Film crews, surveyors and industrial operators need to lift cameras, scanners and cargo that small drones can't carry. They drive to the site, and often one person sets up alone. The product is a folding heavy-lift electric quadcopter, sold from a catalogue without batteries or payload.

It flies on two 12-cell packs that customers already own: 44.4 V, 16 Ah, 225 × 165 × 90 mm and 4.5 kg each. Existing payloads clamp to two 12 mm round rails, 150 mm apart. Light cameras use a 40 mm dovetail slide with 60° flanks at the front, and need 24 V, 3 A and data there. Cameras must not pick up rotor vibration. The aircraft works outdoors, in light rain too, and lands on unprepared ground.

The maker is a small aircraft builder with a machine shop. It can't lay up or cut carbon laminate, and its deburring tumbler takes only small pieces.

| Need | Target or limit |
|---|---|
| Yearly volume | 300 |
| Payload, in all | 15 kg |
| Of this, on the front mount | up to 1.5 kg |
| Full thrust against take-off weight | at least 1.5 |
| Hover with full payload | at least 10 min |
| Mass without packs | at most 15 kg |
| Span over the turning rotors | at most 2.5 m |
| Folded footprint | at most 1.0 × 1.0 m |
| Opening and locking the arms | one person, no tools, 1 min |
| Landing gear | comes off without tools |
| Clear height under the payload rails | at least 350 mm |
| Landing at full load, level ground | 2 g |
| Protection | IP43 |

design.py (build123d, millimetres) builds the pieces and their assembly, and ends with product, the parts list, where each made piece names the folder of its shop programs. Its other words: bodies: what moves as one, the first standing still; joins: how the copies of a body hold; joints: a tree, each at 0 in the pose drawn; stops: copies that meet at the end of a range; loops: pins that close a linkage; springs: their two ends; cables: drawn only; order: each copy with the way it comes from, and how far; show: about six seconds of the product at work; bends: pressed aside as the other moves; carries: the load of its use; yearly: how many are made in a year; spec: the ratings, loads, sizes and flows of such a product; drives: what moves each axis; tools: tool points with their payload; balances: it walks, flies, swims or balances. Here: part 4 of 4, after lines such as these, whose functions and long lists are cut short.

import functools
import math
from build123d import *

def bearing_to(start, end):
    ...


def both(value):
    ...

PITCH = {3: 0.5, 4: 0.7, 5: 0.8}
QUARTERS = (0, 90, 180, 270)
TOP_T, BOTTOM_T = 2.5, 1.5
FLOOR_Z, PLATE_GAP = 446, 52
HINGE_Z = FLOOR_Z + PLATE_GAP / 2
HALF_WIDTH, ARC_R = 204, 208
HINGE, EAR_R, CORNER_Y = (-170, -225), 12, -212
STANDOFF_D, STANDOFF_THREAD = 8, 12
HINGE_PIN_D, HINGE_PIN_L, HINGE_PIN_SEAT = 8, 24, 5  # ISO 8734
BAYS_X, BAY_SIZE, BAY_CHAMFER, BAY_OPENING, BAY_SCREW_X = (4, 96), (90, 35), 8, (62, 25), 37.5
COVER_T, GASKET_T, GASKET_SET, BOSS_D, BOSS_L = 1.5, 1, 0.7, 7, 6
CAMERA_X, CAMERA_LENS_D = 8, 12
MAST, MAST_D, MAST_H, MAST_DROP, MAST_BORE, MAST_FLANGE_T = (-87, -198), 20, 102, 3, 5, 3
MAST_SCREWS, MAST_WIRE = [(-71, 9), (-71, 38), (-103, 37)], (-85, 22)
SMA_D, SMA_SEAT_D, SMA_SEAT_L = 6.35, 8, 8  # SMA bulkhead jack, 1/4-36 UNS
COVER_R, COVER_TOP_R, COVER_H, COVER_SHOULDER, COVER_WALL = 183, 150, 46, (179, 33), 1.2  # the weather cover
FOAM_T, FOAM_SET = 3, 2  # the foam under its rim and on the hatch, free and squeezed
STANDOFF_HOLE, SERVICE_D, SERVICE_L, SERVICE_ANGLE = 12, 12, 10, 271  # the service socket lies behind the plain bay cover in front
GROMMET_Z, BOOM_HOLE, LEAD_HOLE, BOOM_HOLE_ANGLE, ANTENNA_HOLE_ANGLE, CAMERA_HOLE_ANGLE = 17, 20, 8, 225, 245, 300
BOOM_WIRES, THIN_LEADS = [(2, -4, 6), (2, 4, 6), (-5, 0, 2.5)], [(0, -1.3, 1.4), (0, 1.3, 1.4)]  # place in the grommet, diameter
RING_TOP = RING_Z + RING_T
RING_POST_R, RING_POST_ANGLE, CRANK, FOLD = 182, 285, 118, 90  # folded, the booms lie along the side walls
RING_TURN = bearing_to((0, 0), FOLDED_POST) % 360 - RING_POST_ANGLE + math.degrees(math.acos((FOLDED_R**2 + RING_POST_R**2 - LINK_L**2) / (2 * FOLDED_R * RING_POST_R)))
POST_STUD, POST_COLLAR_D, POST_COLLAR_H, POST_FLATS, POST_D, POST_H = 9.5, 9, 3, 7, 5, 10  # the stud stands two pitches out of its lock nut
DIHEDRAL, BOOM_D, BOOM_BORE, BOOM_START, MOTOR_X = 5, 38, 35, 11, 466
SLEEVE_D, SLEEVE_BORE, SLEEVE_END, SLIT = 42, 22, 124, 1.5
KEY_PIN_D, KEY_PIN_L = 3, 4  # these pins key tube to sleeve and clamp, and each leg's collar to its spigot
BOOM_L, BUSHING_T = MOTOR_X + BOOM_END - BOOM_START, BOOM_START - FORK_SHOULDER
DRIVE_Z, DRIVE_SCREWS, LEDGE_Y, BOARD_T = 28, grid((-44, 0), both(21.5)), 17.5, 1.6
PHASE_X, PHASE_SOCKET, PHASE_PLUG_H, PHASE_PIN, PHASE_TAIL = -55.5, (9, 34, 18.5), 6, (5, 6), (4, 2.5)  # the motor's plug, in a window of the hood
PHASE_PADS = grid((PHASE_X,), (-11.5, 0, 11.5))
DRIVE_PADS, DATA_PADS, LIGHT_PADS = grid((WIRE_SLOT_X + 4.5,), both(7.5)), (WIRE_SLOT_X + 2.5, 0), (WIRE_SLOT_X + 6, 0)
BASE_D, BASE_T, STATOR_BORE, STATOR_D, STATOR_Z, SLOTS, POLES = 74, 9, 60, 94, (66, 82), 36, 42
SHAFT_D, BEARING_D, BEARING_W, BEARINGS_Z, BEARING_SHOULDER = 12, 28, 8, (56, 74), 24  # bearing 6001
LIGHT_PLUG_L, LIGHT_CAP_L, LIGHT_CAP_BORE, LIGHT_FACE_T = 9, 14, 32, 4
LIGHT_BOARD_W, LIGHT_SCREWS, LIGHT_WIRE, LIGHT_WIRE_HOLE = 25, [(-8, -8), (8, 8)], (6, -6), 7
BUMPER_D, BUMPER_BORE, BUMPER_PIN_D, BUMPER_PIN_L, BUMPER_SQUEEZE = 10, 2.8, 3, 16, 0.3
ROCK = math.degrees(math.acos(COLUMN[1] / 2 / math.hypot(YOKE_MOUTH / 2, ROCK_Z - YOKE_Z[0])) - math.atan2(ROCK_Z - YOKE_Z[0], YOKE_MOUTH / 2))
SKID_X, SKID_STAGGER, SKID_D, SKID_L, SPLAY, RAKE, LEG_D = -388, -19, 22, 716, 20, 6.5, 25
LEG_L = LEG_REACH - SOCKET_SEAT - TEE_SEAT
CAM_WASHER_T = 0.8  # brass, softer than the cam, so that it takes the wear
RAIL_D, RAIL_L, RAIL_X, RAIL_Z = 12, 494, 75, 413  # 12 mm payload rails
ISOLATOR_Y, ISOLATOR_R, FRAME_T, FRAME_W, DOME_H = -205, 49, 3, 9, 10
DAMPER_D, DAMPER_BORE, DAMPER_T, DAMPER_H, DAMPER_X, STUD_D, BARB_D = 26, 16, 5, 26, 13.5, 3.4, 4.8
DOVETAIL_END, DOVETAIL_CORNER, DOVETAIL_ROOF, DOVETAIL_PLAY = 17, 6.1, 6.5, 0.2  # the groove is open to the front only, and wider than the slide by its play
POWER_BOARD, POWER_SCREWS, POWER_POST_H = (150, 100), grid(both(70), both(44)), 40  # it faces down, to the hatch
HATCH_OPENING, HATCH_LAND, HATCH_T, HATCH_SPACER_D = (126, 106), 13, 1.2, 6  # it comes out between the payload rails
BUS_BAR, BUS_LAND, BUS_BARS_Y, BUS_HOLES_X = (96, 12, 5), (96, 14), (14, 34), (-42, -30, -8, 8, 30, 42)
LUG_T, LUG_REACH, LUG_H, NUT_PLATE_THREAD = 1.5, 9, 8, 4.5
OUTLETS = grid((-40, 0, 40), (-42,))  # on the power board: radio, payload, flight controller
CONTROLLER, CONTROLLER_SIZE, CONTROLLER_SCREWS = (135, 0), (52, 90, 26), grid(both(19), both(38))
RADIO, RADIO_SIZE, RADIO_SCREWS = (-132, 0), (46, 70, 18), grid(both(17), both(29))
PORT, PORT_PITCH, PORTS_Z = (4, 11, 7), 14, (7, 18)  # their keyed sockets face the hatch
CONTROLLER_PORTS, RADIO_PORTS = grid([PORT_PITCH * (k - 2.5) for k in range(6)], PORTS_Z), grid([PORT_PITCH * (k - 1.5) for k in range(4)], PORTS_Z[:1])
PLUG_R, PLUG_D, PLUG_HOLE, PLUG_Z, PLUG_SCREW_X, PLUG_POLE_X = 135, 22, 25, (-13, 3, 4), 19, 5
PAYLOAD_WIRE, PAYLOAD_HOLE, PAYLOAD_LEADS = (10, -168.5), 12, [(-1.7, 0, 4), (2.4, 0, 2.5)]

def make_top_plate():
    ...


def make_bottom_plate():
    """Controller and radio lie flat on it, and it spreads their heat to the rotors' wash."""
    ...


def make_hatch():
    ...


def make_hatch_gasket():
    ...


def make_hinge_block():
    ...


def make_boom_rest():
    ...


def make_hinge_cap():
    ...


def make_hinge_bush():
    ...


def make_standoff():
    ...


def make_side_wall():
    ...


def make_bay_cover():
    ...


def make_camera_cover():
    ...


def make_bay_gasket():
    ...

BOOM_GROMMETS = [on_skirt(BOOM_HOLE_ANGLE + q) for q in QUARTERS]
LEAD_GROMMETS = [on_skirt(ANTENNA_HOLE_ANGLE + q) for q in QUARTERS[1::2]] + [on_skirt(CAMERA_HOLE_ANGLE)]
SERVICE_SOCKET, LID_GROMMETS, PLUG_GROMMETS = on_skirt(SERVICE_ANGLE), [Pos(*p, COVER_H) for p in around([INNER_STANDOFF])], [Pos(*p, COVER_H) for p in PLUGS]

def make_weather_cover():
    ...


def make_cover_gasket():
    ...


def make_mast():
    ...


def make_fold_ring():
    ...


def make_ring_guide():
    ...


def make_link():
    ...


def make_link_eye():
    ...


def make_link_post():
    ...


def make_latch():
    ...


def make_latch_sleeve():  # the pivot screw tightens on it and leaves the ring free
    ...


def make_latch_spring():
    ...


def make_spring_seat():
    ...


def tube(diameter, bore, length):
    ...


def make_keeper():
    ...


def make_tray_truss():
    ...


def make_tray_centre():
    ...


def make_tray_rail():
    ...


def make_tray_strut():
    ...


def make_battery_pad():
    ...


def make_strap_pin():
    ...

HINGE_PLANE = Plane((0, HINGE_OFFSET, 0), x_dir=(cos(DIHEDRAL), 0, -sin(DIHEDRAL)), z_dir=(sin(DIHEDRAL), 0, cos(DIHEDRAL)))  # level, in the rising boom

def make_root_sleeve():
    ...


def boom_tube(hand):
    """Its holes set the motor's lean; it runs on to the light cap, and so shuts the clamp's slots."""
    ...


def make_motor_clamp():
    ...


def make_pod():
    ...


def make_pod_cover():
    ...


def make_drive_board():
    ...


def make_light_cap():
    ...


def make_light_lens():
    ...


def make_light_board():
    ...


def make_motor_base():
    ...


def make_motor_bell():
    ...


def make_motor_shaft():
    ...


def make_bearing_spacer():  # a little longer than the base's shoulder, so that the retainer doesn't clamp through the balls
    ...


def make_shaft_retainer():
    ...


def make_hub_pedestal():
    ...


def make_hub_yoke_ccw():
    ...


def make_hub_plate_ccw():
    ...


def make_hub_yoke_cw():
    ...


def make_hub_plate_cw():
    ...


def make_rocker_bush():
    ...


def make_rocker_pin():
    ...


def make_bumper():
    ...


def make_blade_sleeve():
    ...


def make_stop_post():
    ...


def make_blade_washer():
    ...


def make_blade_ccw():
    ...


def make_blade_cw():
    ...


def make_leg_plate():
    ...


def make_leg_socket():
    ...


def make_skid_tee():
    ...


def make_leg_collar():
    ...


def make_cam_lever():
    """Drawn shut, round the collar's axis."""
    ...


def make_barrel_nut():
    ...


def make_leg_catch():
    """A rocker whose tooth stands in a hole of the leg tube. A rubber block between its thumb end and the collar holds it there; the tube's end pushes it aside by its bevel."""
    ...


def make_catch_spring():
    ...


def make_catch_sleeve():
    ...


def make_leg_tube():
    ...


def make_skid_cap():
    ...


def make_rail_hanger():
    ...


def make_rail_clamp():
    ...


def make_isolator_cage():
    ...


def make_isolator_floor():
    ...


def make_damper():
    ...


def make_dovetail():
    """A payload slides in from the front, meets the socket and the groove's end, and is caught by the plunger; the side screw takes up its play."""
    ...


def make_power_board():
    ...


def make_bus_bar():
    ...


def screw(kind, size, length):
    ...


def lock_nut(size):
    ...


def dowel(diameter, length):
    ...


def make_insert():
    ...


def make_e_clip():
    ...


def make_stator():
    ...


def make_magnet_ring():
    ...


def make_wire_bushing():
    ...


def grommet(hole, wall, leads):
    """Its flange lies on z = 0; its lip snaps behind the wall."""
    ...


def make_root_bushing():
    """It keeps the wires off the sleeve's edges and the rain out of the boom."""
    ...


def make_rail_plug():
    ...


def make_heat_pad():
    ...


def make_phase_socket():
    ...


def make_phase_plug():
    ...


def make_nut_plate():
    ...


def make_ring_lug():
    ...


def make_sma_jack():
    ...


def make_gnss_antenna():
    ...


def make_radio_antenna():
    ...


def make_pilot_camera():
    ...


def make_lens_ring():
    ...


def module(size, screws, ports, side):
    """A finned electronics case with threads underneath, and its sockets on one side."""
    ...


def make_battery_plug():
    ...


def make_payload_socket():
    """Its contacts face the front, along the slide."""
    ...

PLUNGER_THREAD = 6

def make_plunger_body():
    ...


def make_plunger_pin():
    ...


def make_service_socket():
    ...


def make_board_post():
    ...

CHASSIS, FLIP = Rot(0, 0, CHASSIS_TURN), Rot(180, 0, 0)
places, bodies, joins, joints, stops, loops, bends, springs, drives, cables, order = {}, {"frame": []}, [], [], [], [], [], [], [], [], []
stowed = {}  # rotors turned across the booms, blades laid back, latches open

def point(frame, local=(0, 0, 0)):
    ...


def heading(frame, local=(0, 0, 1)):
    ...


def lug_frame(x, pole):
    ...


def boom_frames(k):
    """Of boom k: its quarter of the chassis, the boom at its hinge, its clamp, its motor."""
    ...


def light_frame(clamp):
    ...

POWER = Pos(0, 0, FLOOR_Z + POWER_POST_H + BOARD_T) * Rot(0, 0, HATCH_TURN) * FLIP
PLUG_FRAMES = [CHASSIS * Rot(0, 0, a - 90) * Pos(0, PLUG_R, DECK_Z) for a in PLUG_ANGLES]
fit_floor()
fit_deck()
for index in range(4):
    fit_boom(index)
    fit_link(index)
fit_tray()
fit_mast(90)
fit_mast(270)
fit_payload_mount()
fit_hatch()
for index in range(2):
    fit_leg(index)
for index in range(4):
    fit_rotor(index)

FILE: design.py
# Electrics
# 44.4 V, 400 A (520 A peak): two 12-cell packs, by their anti-spark plugs and 6 AWG leads, to the two bus bars. Pulling both plugs isolates the aircraft.
# The packs hold the main fuses and the cells' protection. They and their straps are sold apart, and are left out.
# Bus bars to each drive board: an 8 AWG pair, 100 A (130 A peak). Drive board to stator: three 10 AWG phase leads on a keyed plug. The motors have no brakes or encoders.
# Each drive measures its three phase currents on shunts and its switches' temperature: it holds 130 A, trips at 180 A and derates when hot.
# Heavy leads end in ring lugs at the bus bars. They, the data lead and the light's lead are soldered to the drive board on the bench, and are fed down the boom as it is set in.
# The light leads end in plugs, which are left out
# Flight controller to each drive board: a twisted CAN lead, terminated at both ends. Disarming stops the drives through it, and the currents that they report add up to the packs' load.
# Drive board to light board: 12 V, 0.1 A.
# Power board, each rail behind a 3 A fuse: 12 V, 3 A on JST VH plugs to the flight controller and the radio; 24 V, 3 A on a Micro-Fit plug to the payload socket.
# Flight controller: both satellite antennas, the pilot camera, the radio, the payload socket's data, the service socket. Radio: both radio antennas.
def cable(diameter, colour, *stations):
    cables.append({"d": diameter, "finish": f"{colour} rubber", "through": [[body, point(frame, spot), heading(frame, way)] for body, frame, spot, way in stations]})


def off_lug(x, pole, diameter, toward):
    """A heavy lead drops from its lug and bends, at three diameters' radius, toward a point."""
    top = lug_frame(x, pole) * Pos(LUG_REACH, 0, LUG_H)
    frame = Pos(top.position) * Rot(0, 0, bearing_to(point(top), toward))
    return [("frame", frame, (0, 0, 0), (0, 0, -1)), ("frame", frame, (3 * diameter, 0, -3 * diameter), (1, 0, 0))]


def into_port(unit, index, offset=0):
    """The last run of a lead, into a socket of the flight controller or the radio."""
    (x, _), size, ports = {"controller": (CONTROLLER, CONTROLLER_SIZE, CONTROLLER_PORTS), "radio": (RADIO, RADIO_SIZE, RADIO_PORTS)}[unit]
    (y, z), side = ports[index], math.copysign(1, x)
    return [("frame", CHASSIS, (x - side * (size[0] / 2 + gap), y + offset, FLOOR_Z + z), (side, 0, 0)) for gap in (PORT[0] + 1, 0)]


def backward(stations):
    return [(body, frame, spot, [-v for v in way]) for body, frame, spot, way in stations[::-1]]


def wire_boom(k):
    (quarter, boom, clamp, motor), body, q = boom_frames(k), f"boom {k + 1}", QUARTERS[k]
    floor, rise = quarter * Pos(0, 0, FLOOR_Z), (0, 0, 1)
    outward, along = (-1, -1, 0), (1, 0, 0)

    def to_tip(drop, side, lift):
        return [*(("frame", floor * BOOM_GROMMETS[0], (drop, side, z), rise) for z in (-6, 3)), ("frame", floor, (HINGE[0] + side, -196, 24 + lift), (0, -1, 0)),
                *((body, boom, (x, side, -drop), along) for x in (BOOM_START - 5, BOOM_START + 6)), (body, clamp, (-6, side, lift - 5), along)]

    for pole, (colour, (drop, side, diameter), pad) in enumerate(zip(("red", "black"), BOOM_WIRES, DRIVE_PADS)):
        over = (-80 + 0.7 * side, -80 - 0.7 * side, 15)
        start = off_lug(BUS_HOLES_X[(4, 5, 1, 0)[k]], pole, diameter, point(floor, (-50, -50, 0)))
        cable(diameter, colour, *start, ("frame", floor, over, outward), *to_tip(drop, side, 0), (body, motor, (*pad, DRIVE_Z), rise))
    port = backward(into_port("controller", (3, 1, 11, 9)[k]))
    cable(BOOM_WIRES[2][2], "grey", *port, ("frame", floor, (-84, -84, 22), outward), *to_tip(*BOOM_WIRES[2][:2], 6), (body, motor, (*DATA_PADS, DRIVE_Z), rise))
    for x, y in PHASE_PADS:
        plug = (x + PHASE_SOCKET[0] / 2, y, DRIVE_Z + BOARD_T + PHASE_SOCKET[2] + PHASE_PLUG_H / 2)
        cable(4, "black", (body, motor, plug, along), (body, motor, (-40, y, STATOR_Z[0] - 3), rise))
    cable(2, "grey", (body, motor, (*LIGHT_PADS, DRIVE_Z), (0, 0, -1)), (body, motor, (*LIGHT_PADS, 12), (0, 0, -1)), (body, light_frame(clamp), (*LIGHT_WIRE, LIGHT_CAP_L), rise))


def wire_chassis():
    floor, world, down = CHASSIS * Pos(0, 0, FLOOR_Z), Pos(0, 0, 0), (0, 0, -1)
    on = lambda frame, spot, way: ("frame", frame, spot, way)
    inward = lambda place, lead: [on(floor * place, (*lead[:2], z), down) for z in (3, -6)]
    outlet = lambda k: on(POWER, (*OUTLETS[k], BOARD_T), (0, 0, 1))
    for plug, x in zip(PLUG_FRAMES, BUS_HOLES_X[3:1:-1]):
        for pole, (colour, side) in enumerate(zip(("red", "black"), both(PLUG_POLE_X)[::-1])):
            cable(7, colour, *off_lug(x, pole, 7, point(plug, (side, -60, 0))), on(plug, (side, -22, PLUG_Z[0] - 22), (0, 1, 0)), on(plug, (side, 0, PLUG_Z[0]), (0, 0, 1)))
    cable(3, "red", outlet(2), on(floor, (74, 8, 12), (1, 0.3, 0)), *into_port("controller", 6))
    cable(3, "red", outlet(0), on(floor, (-10, 52, 20), (-1, 0, 0)), on(floor, (-70, 22, 12), (-1, -0.3, 0)), *into_port("radio", 2))
    cable(3, "grey", *backward(into_port("controller", 7)), on(floor, (0, 2, 20), (-1, -0.2, 0)), on(floor, (-80, -8, 10), (-1, 0, 0)), *into_port("radio", 1))
    power, data = ([on(world, (PAYLOAD_WIRE[0] + dx, PAYLOAD_WIRE[1], z), down) for z in (FLOOR_Z + 4, RAIL_Z + 12, RAIL_Z - DAMPER_H / 2 - FRAME_T - DOVETAIL_ROOF)] for dx, _, _ in PAYLOAD_LEADS)
    cable(PAYLOAD_LEADS[0][2], "black", outlet(1), on(world, (24, -60, FLOOR_Z + 18), (0, -1, 0)), on(world, (18, -140, FLOOR_Z + 18), (-0.3, -1, 0)), *power)
    cable(PAYLOAD_LEADS[1][2], "grey", *backward(into_port("controller", 4)), on(floor, (85, -35, 9), (0, -1, 0)), on(floor, (98, -118, 14), (0, -1, 0)), *data)
    cable(3, "grey", on(floor * SERVICE_SOCKET, (0, 0, -SERVICE_L), down), on(floor, (45, -105, 6), (1, 1, 0)), on(floor, (85, -35, 22), (0, 1, 0)), *into_port("controller", 5))
    for lead in THIN_LEADS:  # the camera's supply and its video
        cable(lead[2], "grey", on(floor, (BAYS_X[1] + CAMERA_X + lead[1], -HALF_WIDTH - GASKET_SET + 14, PLATE_GAP / 2), (0, 1, 0)), *inward(LEAD_GROMMETS[2], lead),
              on(floor, (92 - lead[1], -48, 7), (0, 1, 0)), *into_port("controller", 0, lead[1]))
    for q, place, near, far in zip(QUARTERS[1::2], LEAD_GROMMETS, (("controller", 2), ("radio", 3)), (("radio", 0), ("controller", 8))):
        quarter, turn = floor * Rot(0, 0, q), floor * Rot(0, 0, q - 90)
        for lead, (end, way, z, to_near) in zip(THIN_LEADS, ((MAST_H - MAST_DROP - SMA_SEAT_L, -1, 1, q == 90), (SMA_SEAT_L - MAST_DROP, 1, -1, q == 270))):
            run = [on(quarter, (*MAST, end), (0, 0, way)), on(quarter, (*MAST, MAST_WIRE[1] - 8 * way), (0, 0, way)), on(quarter, (MAST_WIRE[0], -189, MAST_WIRE[1] + z), (0, 1, 0)),
                   *inward(place, lead), on(turn, (110, -58, 12), (-1, 0.2, 0))]
            onward = [on(turn, (90, -36, 10), (0, 1, 0))] if to_near else [on(turn, (0, -68, 24), (-1, 0, 0)), on(turn, (-80, -28, 10), (-1, 0.6, 0))]
            cable(lead[2], "black", *run, *onward, *into_port(*(near if to_near else far)))


wire_chassis()
for index in range(4):
    wire_boom(index)


def copies(name, piece):
    return [place * piece for place in places[name]]

if __name__ == "__main__":
    assembly = Compound(children=[
        *copies("Bottom plate", make_bottom_plate()),  # Bottom plate
        *copies("Nut plate", make_nut_plate()),  # Nut plate
        *copies("Payload grommet", grommet(PAYLOAD_HOLE, BOTTOM_T, PAYLOAD_LEADS)),  # Payload grommet
        *copies("Hinge block", make_hinge_block()),  # Hinge block
        *copies("Boom rest", make_boom_rest()),  # Boom rest
        *copies("Standoff", make_standoff()),  # Standoff
        *copies("Leg plate", make_leg_plate()),  # Leg plate
        *copies("Leg socket", make_leg_socket()),  # Leg socket
        *copies("Rail hanger", make_rail_hanger()),  # Rail hanger
        *copies("Flight controller", module(CONTROLLER_SIZE, CONTROLLER_SCREWS, CONTROLLER_PORTS, -1)),  # Flight controller
        *copies("Radio", module(RADIO_SIZE, RADIO_SCREWS, RADIO_PORTS, 1)),  # Radio
        *copies("Cover gasket", make_cover_gasket()),  # Cover gasket
        *copies("Weather cover", make_weather_cover()),  # Weather cover
        *copies("Boom grommet", grommet(BOOM_HOLE, COVER_WALL, BOOM_WIRES)),  # Boom grommet
        *copies("Lead grommet", grommet(LEAD_HOLE, COVER_WALL, THIN_LEADS)),  # Lead grommet
        *copies("Battery plug", make_battery_plug()),  # Battery plug
        *copies("Standoff grommet", grommet(STANDOFF_HOLE, COVER_WALL, [(0, 0, STANDOFF_D - 0.3)])),  # Standoff grommet
        *copies("Plug grommet", grommet(PLUG_HOLE, COVER_WALL, [(0, 0, PLUG_D - 0.3)])),  # Plug grommet
        *copies("Service socket", make_service_socket()),  # Service socket
        *copies("Board post", make_board_post()),  # Board post
        *copies("Side wall", make_side_wall()),  # Side wall
        *copies("Insert", make_insert()),  # Insert
        *copies("Bay gasket", make_bay_gasket()),  # Bay gasket
        *copies("Bay cover", make_bay_cover()),  # Bay cover
        *copies("Camera cover", make_camera_cover()),  # Camera cover
        *copies("Pilot camera", make_pilot_camera()),  # Pilot camera
        *copies("Lens ring", make_lens_ring()),  # Lens ring
        *copies("Top plate", make_top_plate()),  # Top plate
        *copies("Fold ring", make_fold_ring()),  # Fold ring
        *copies("Link post", make_link_post()),  # Link post
        *copies("Lock nut M4", lock_nut(4)),  # Lock nut M4
        *copies("Latch", make_latch()),  # Latch
        *copies("Latch sleeve", make_latch_sleeve()),  # Latch sleeve
        *copies("Latch spring", make_latch_spring()),  # Latch spring
        *copies("Spring seat", make_spring_seat()),  # Spring seat
        *copies("Ring guide", make_ring_guide()),  # Ring guide
        *copies("Lock nut M3", lock_nut(3)),  # Lock nut M3
        *copies("Tray truss", make_tray_truss()),  # Tray truss
        *copies("Tray strut", make_tray_strut()),  # Tray strut
        *copies("Keeper", make_keeper()),  # Keeper
        *copies("Root sleeve", make_root_sleeve()),  # Root sleeve
        *copies("Hinge bush", make_hinge_bush()),  # Hinge bush
        *copies("Root bushing", make_root_bushing()),  # Root bushing
        *copies("Boom tube", boom_tube(1)),  # Boom tube
        *copies("Boom tube CW", boom_tube(-1)),  # Boom tube CW
        *copies("Key pin", dowel(KEY_PIN_D, KEY_PIN_L)),  # Key pin
        *copies("Motor clamp", make_motor_clamp()),  # Motor clamp
        *copies("Light cap", make_light_cap()),  # Light cap
        *copies("Wire bushing", make_wire_bushing()),  # Wire bushing
        *copies("Light board", make_light_board()),  # Light board
        *copies("Light lens", make_light_lens()),  # Light lens
        *copies("Pod", make_pod()),  # Pod
        *copies("Heat pad", make_heat_pad()),  # Heat pad
        *copies("Drive board", make_drive_board()),  # Drive board
        *copies("Phase socket", make_phase_socket()),  # Phase socket
        *copies("Phase plug", make_phase_plug()),  # Phase plug
        *copies("Pod cover", make_pod_cover()),  # Pod cover
        *copies("Motor base", make_motor_base()),  # Motor base
        *copies("Stator", make_stator()),  # Stator
        *copies("Bearing outer", tube(BEARING_D, 17.3, BEARING_W)),  # Bearing outer
        *copies("Bearing inner", tube(17.1, SHAFT_D, BEARING_W)),  # Bearing inner
        *copies("Bearing spacer", make_bearing_spacer()),  # Bearing spacer
        *copies("Motor bell", make_motor_bell()),  # Motor bell
        *copies("Motor shaft", make_motor_shaft()),  # Motor shaft
        *copies("Magnet ring", make_magnet_ring()),  # Magnet ring
        *copies("Shaft retainer", make_shaft_retainer()),  # Shaft retainer
        *copies("Hinge cap", make_hinge_cap()),  # Hinge cap
        *copies("Hinge pin", dowel(HINGE_PIN_D, HINGE_PIN_L)),  # Hinge pin
        *copies("Link", make_link()),  # Link
        *copies("Link eye", make_link_eye()),  # Link eye
        *copies("E clip", make_e_clip()),  # E clip
        *copies("Tray centre", make_tray_centre()),  # Tray centre
        *copies("Battery pad", make_battery_pad()),  # Battery pad
        *copies("Tray rail", make_tray_rail()),  # Tray rail
        *copies("Strap pin", make_strap_pin()),  # Strap pin
        *copies("Mast", make_mast()),  # Mast
        *copies("SMA jack", make_sma_jack()),  # SMA jack
        *copies("GNSS antenna", make_gnss_antenna()),  # GNSS antenna
        *copies("Radio antenna", make_radio_antenna()),  # Radio antenna
        *copies("Payload rail", tube(RAIL_D, RAIL_D - 4, RAIL_L)),  # Payload rail
        *copies("Rail plug", make_rail_plug()),  # Rail plug
        *copies("Isolator cage", make_isolator_cage()),  # Isolator cage
        *copies("Rail clamp", make_rail_clamp()),  # Rail clamp
        *copies("Damper", make_damper()),  # Damper
        *copies("Isolator floor", make_isolator_floor()),  # Isolator floor
        *copies("Dovetail", make_dovetail()),  # Dovetail
        *copies("Payload socket", make_payload_socket()),  # Payload socket
        *copies("Plunger body", make_plunger_body()),  # Plunger body
        *copies("Plunger pin", make_plunger_pin()),  # Plunger pin
        *copies("Hatch", make_hatch()),  # Hatch
        *copies("Hatch gasket", make_hatch_gasket()),  # Hatch gasket
        *copies("Hatch spacer", tube(HATCH_SPACER_D, 3.2, FOAM_SET)),  # Hatch spacer
        *copies("Power board", make_power_board()),  # Power board
        *copies("Bus bar", make_bus_bar()),  # Bus bar
        *copies("Ring lug", make_ring_lug()),  # Ring lug
        *copies("Leg collar", make_leg_collar()),  # Leg collar
        *copies("Washer M4", tube(9, 4.3, CAM_WASHER_T)),  # Washer M4
        *copies("Cam lever", make_cam_lever()),  # Cam lever
        *copies("Barrel nut", make_barrel_nut()),  # Barrel nut
        *copies("Skid tee", make_skid_tee()),  # Skid tee
        *copies("Skid tube", tube(SKID_D, SKID_D - 3, SKID_L)),  # Skid tube
        *copies("Skid cap", make_skid_cap()),  # Skid cap
        *copies("Leg tube", make_leg_tube()),  # Leg tube
        *copies("Leg catch", make_leg_catch()),  # Leg catch
        *copies("Catch spring", make_catch_spring()),  # Catch spring
        *copies("Catch sleeve", make_catch_sleeve()),  # Catch sleeve
        *copies("Washer M3", tube(7, 3.2, 0.5)),  # Washer M3
        *copies("Hub pedestal", make_hub_pedestal()),  # Hub pedestal
        *copies("Hub yoke CCW", make_hub_yoke_ccw()),  # Hub yoke CCW
        *copies("Rocker bush", make_rocker_bush()),  # Rocker bush
        *copies("Rocker pin", make_rocker_pin()),  # Rocker pin
        *copies("Bumper pin", dowel(BUMPER_PIN_D, BUMPER_PIN_L)),  # Bumper pin
        *copies("Bumper", make_bumper()),  # Bumper
        *copies("Blade sleeve", make_blade_sleeve()),  # Blade sleeve
        *copies("Lower blade washer", make_blade_washer()),  # Lower blade washer
        *copies("Blade CCW", make_blade_ccw()),  # Blade CCW
        *copies("Upper blade washer", make_blade_washer()),  # Upper blade washer
        *copies("Stop post", make_stop_post()),  # Stop post
        *copies("Hub plate CCW", make_hub_plate_ccw()),  # Hub plate CCW
        *copies("Washer M5", tube(10, 5.3, 1)),  # Washer M5
        *copies("Lock nut M5", lock_nut(5)),  # Lock nut M5
        *copies("Hub yoke CW", make_hub_yoke_cw()),  # Hub yoke CW
        *copies("Blade CW", make_blade_cw()),  # Blade CW
        *copies("Hub plate CW", make_hub_plate_cw()),  # Hub plate CW
        *copies("Button screw M3x10", screw("Button", 3, 10)),  # Button screw M3x10
        *copies("Button screw M3x12", screw("Button", 3, 12)),  # Button screw M3x12
        *copies("Button screw M3x25", screw("Button", 3, 25)),  # Button screw M3x25
        *copies("Button screw M3x6", screw("Button", 3, 6)),  # Button screw M3x6
        *copies("Button screw M3x8", screw("Button", 3, 8)),  # Button screw M3x8
        *copies("Button screw M4x10", screw("Button", 4, 10)),  # Button screw M4x10
        *copies("Button screw M4x12", screw("Button", 4, 12)),  # Button screw M4x12
        *copies("Button screw M4x16", screw("Button", 4, 16)),  # Button screw M4x16
        *copies("Button screw M4x20", screw("Button", 4, 20)),  # Button screw M4x20
        *copies("Button screw M4x6", screw("Button", 4, 6)),  # Button screw M4x6
        *copies("Button screw M4x8", screw("Button", 4, 8)),  # Button screw M4x8
        *copies("Button screw M5x12", screw("Button", 5, 12)),  # Button screw M5x12
        *copies("Button screw M5x35", screw("Button", 5, 35)),  # Button screw M5x35
        *copies("Cap screw M4x10", screw("Cap", 4, 10)),  # Cap screw M4x10
        *copies("Cap screw M4x16", screw("Cap", 4, 16)),  # Cap screw M4x16
        *copies("Cap screw M4x30", screw("Cap", 4, 30)),  # Cap screw M4x30
        *copies("Cap screw M4x35", screw("Cap", 4, 35)),  # Cap screw M4x35
        *copies("Countersunk screw M4x10", screw("Countersunk", 4, 10)),  # Countersunk screw M4x10
    ])

BLACK, CARBON, GREY, RED = "#1d1d1f anodised", "#2e2f31 plastic", "#3b3c3e plastic", "#a82025 anodised"
MADE = {  # material, finish: pieces
    ("aluminium 6061-T6", BLACK): ["Hinge block", "Hinge cap", "Standoff", "Root sleeve", "Motor clamp", "Pod", "Light cap", "Motor base", "Motor bell", "Tray truss", "Tray centre", "Tray rail",
                                   "Tray strut", "Strap pin", "Skid tee", "Leg collar", "Rail hanger", "Dovetail", "Shaft retainer", "Spring seat"],
    ("aluminium 7075-T6", BLACK): ["Leg plate", "Leg socket", "Stop post", "Hub pedestal", "Hub yoke CCW", "Hub yoke CW", "Hub plate CCW", "Hub plate CW"],
    ("aluminium 7075-T6", "#2e2f31 anodised"): ["Bottom plate", "Top plate", "Fold ring", "Link"],
    ("aluminium 5052-H32", "#2e2f31 anodised"): ["Hatch"],
    ("aluminium 7075-T6", RED): ["Cam lever", "Latch"],
    ("aluminium 6061-T6", RED): ["Leg catch", "Rail clamp"],
    ("aluminium 6061-T6", "aluminium"): ["Bearing spacer"],
    ("stainless steel 303", "stainless steel"): ["Link post", "Keeper", "Motor shaft", "Barrel nut", "Catch sleeve", "Latch sleeve"],
    ("stainless steel 420", "stainless steel"): ["Rocker pin", "Blade sleeve"],
    ("stainless steel 304", "stainless steel"): ["Latch spring"],
    ("phosphor bronze", "bronze"): ["Hinge bush", "Rocker bush"],
    ("copper", "copper"): ["Bus bar"],
    ("acetal (POM)", "#1d1d1f plastic"): ["Ring guide", "Link eye", "Lower blade washer"],
    ("acetal (POM)", "#f4602f plastic"): ["Upper blade washer"],
    ("PA6-GF30", CARBON): ["Side wall", "Pod cover"],
    ("PA6-GF30", GREY): ["Blade CCW", "Blade CW"],
    ("ABS", GREY): ["Bay cover", "Camera cover"],
    ("ABS", "#262628 plastic"): ["Weather cover"],
    ("PA12", "#222224 plastic"): ["Mast", "Isolator cage", "Isolator floor"],
    ("PC", "#e4e4e6 plastic"): ["Light lens"],
    ("rubber EPDM", "black rubber"): ["Skid cap", "Battery pad", "Damper", "Bumper", "Catch spring"],
    ("rubber EPDM", "#5a585a rubber"): ["Boom rest"],
    ("foam", "black rubber"): ["Cover gasket", "Hatch gasket", "Bay gasket"],  # closed-cell, self-adhesive
    ("FR4", "green"): ["Power board", "Drive board", "Light board"],  # conformally coated, a step that is left out
}
SCREW_STANDARDS = {"Button": "ISO7380", "Cap": "ISO4762", "Countersunk": "ISO10642"}
INDEX_PLUNGER = "spring-loaded index plunger M5, pin 3, stroke 3, with pull knob"
FRAMELESS_MOTOR = "frameless outrunner motor 104 x 27, 115 rpm/V, 44.4 V, 100 A (130 A peak)"


def thread(size, start, end, male=False):
    return {"male": male, "d": size, "pitch": {SMA_D: 0.706, CAMERA_LENS_D: 0.5, **PITCH}[size], "from": list(start), "to": list(end)}


def carbon_tube(diameter, bore, length, ordered=""):
    grams = round(math.pi / 4 * (diameter**2 - bore**2) * length * 1.55e-3)
    return {"bought": f"roll-wrapped carbon fibre tube {diameter} x {bore}, ground to h9, {length:.0f} long{ordered}", "material": "carbon fibre", "finish": "#343537 plastic", "grams": grams}


BOUGHT = {
    **{name: {"bought": f"{SCREW_STANDARDS[name.split()[0]]} {name.split()[-1]}", "finish": "stainless steel"} for name in places if " screw " in name},
    **{f"Lock nut M{size}": {"bought": f"ISO10511 M{size}"} for size in (3, 4, 5)},
    "Nut plate": {"bought": "bonded nut plate M3, blind", "material": "stainless steel 304", "finish": "stainless steel", "grams": 0.8, "threads": [thread(3, (0, 0, 0), (0, 0, NUT_PLATE_THREAD))]},
    "Ring lug": {"bought": "right-angle crimp ring lug M4 for 8 to 6 AWG, tinned copper", "material": "copper", "finish": "tin", "grams": 3},
    "Heat pad": {"bought": "self-adhesive thermal gap pad 10 x 34 x 1, 6 W/mK, insulating", "material": "rubber", "finish": "grey rubber", "grams": 1},
    "Phase socket": {"bought": "keyed motor socket, 3 poles, 100 A, board mount", "finish": "black plastic", "grams": 11},
    "Phase plug": {"bought": "keyed motor plug, 3 poles, 100 A, right angle", "finish": "black plastic", "grams": 7},
    **{name: {"bought": f"cable grommet for a {hole} mm hole, bore {bore}", "material": "rubber EPDM", "finish": "black rubber", "grams": grams} for name, hole, bore, grams in (
        ("Standoff grommet", STANDOFF_HOLE, STANDOFF_D, 0.6), ("Plug grommet", PLUG_HOLE, PLUG_D, 1.2))},
    "Service socket": {"bought": "sealed USB-C panel socket 12 mm, with lead", "finish": "black plastic", "grams": 4},
    "Board post": {"bought": f"hexagon spacer M3 x {POWER_POST_H}, tapped at both ends", "material": "aluminium 6061-T6", "finish": "aluminium", "grams": 2.5,
                   "threads": [thread(3, (0, 0, 0), (0, 0, 8)), thread(3, (0, 0, POWER_POST_H), (0, 0, POWER_POST_H - 8))]},
    "Hatch spacer": {"bought": f"spacer ring 3.2 x {HATCH_SPACER_D} x {FOAM_SET}", "material": "aluminium 6061-T6", "finish": "aluminium", "grams": 0.1},
    "Plunger body": {"bought": INDEX_PLUNGER, "finish": "stainless steel", "grams": 2.5, "threads": [thread(5, (0, 0, 0), (0, 0, -PLUNGER_THREAD), True)]},
    "Plunger pin": {"bought": INDEX_PLUNGER, "finish": "black plastic", "grams": 2},
    **{name: {"bought": f"split cable grommet {what}", "material": "rubber EPDM", "finish": "black rubber", "grams": grams} for name, what, grams in (
        ("Boom grommet", "20 mm, for three wires", 1.8), ("Lead grommet", "8 mm, for two wires", 0.4), ("Payload grommet", "12 mm, for two wires", 0.8))},
    "Insert": {"bought": "INSERT M3x4"},
    **{f"Washer M{size}": {"bought": f"ISO7089 M{size}"} for size in (3, 5)},
    "Washer M4": {"bought": f"brass washer 4.3 x 9 x {CAM_WASHER_T}", "material": "brass C260", "finish": "brass", "grams": 0.3},
    "E clip": {"bought": "DIN6799 4", "finish": "blackened steel"},
    "Hinge pin": {"bought": f"hardened dowel pin ISO 8734 {HINGE_PIN_D} x {HINGE_PIN_L}", "material": "stainless steel 420", "finish": "stainless steel", "grams": 9.4},
    "Bumper pin": {"bought": f"ISO2338 {BUMPER_PIN_D}x{BUMPER_PIN_L}"},
    "Bearing outer": {"bought": "BEARING 6001"},
    "Bearing inner": {"bought": "BEARING 6001"},
    **{name: carbon_tube(BOOM_D, BOOM_BORE, BOOM_L, f", notched and drilled for a motor that leans {side}") for name, side in (("Boom tube", "right"), ("Boom tube CW", "left"))},
    "Key pin": {"bought": f"dowel pin DIN 7 {KEY_PIN_D} x {KEY_PIN_L}", "material": "stainless steel 304", "finish": "blackened steel", "grams": 0.2},
    "Root bushing": {"bought": f"split cable grommet {SLEEVE_BORE} mm, for three wires", "material": "rubber EPDM", "finish": "black rubber", "grams": 1.8},
    "Leg tube": carbon_tube(LEG_D, LEG_D - 4, LEG_L, ", with a hole near each end"),
    "Skid tube": carbon_tube(SKID_D, SKID_D - 3, SKID_L),
    "Payload rail": carbon_tube(RAIL_D, RAIL_D - 4, RAIL_L),
    "Rail plug": {"bought": f"end plug for tube {RAIL_D} x {RAIL_D - 4}", "material": "PA6", "finish": "black plastic", "grams": 0.4},
    "Stator": {"bought": FRAMELESS_MOTOR, "finish": "copper", "grams": 400},
    "Magnet ring": {"bought": FRAMELESS_MOTOR, "finish": "#262628 paint", "grams": 225},
    "Flight controller": {"bought": "flight controller with mission computer and GNSS receivers, 12 V 15 W", "finish": BLACK, "grams": 190,
                          "threads": [thread(3, (x, y, 0), (x, y, 7)) for x, y in CONTROLLER_SCREWS]},
    "Radio": {"bought": "data link radio 2.4 GHz, 12 V 8 W", "finish": "aluminium", "grams": 80, "threads": [thread(3, (x, y, 0), (x, y, 7)) for x, y in RADIO_SCREWS]},
    "Battery plug": {"bought": "sealed anti-spark battery socket 22 mm, flange mount, 2 poles, keyed, 60 V 320 A peak", "finish": "black plastic", "grams": 28},
    "Pilot camera": {"bought": "weatherproof FPV camera 19 mm with M12 lens, 5 V 1 W", "finish": "black plastic", "grams": 9, "threads": [thread(CAMERA_LENS_D, (0, 0, 0), (0, 0, 5), True)]},
    "Lens ring": {"bought": "M12 x 0.5 lens lock ring", "finish": BLACK, "grams": 1, "threads": [thread(CAMERA_LENS_D, (0, 0, 0), (0, 0, 3))]},
    "SMA jack": {"bought": "SMA bulkhead jack with pigtail", "finish": "brass", "grams": 4, "threads": [thread(SMA_D, (0, 0, 0), (0, 0, 7), True)]},
    "GNSS antenna": {"bought": "helical GNSS antenna L1/L2, SMA", "finish": "#222224 plastic", "grams": 19, "threads": [thread(SMA_D, (0, 0, 0), (0, 0, 9))]},
    "Radio antenna": {"bought": "stub antenna 2.4 GHz, SMA", "finish": "#222224 plastic", "grams": 10, "threads": [thread(SMA_D, (0, 0, 0), (0, 0, 9))]},
    "Wire bushing": {"bought": "nylon wire bushing (grommet) for a 7 mm hole", "material": "PA6", "finish": "black plastic", "grams": 0.2},
    "Payload socket": {"bought": "slide-in payload bus socket, 24 V 3 A with data", "finish": "black plastic", "grams": 5},
}
FOLDERS = {"Lower blade washer": "blade_washer", "Upper blade washer": "blade_washer"}
PLANNED_THREADS = {"Link post": [thread(4, (0, 0, -1.5), (0, 0, -POST_STUD), True)],
                   "Root sleeve": [thread(4, *(HINGE_PLANE.from_local_coords((CRANK, 0, RING_TOP - HINGE_Z - depth)) for depth in (0, POST_STUD + 0.5)))]}
FLIGHT, ROCKERS = {f"rotor {k + 1}": 1080 for k in range(4)}, [f"rock {k + 1}" for k in range(4)]
RAILS = ["Payload rail-1", "Payload rail-2"]

product = {
    "name": "Folding heavy-lift quadcopter",
    "yearly": 300,
    "pieces": {**{name: {"folder": FOLDERS.get(name, name.lower().replace(" ", "_")), "material": material, "finish": finish, **({"threads": PLANNED_THREADS[name]} if name in PLANNED_THREADS else {})}
                  for (material, finish), names in MADE.items() for name in names}, **BOUGHT},
    "bodies": bodies,
    "joins": joins,
    "joints": joints,
    "loops": loops,
    "stops": stops,
    "bends": bends,
    "springs": springs,
    "drives": drives,
    "balances": True,  # it flies
    "tools": [{"on": RAILS[0], "at": [0, 0, RAIL_Z], "payload_kg": 15}],
    "carries": [{"on": RAILS, "newtons": 150}, {"on": ["Dovetail-1"], "newtons": 15}, {"on": ["Tray centre-1", "Tray rail-1", "Tray rail-2"], "newtons": 90}],
    "cables": cables,
    "order": order,
    "show": [
        {"move": {**FLIGHT, **dict.fromkeys(ROCKERS, ROCK - 1)}, "seconds": 2, "steady": True},
        {"move": {**{name: angle + FLIGHT.get(name, 0) for name, angle in stowed.items()}, **dict.fromkeys(ROCKERS, 0)}, "seconds": 1.2},
        {"move": {"fold ring": RING_TURN}, "seconds": 1.5},
        {"move": {"fold ring": 0}, "seconds": 1.2},
        {"move": {name: FLIGHT.get(name, 0) for name in stowed}, "seconds": 0.8},
    ],
    "spec": {"grams": 14200, "volts": 44.4, "watts": 17760, "ip": 43,
             "loads": [{"on": f"Hub pedestal-{k + 1}", "newtons": 157, "way": [0, 0, 1]} for k in range(4)]},  # each rotor's lift at full throttle
}
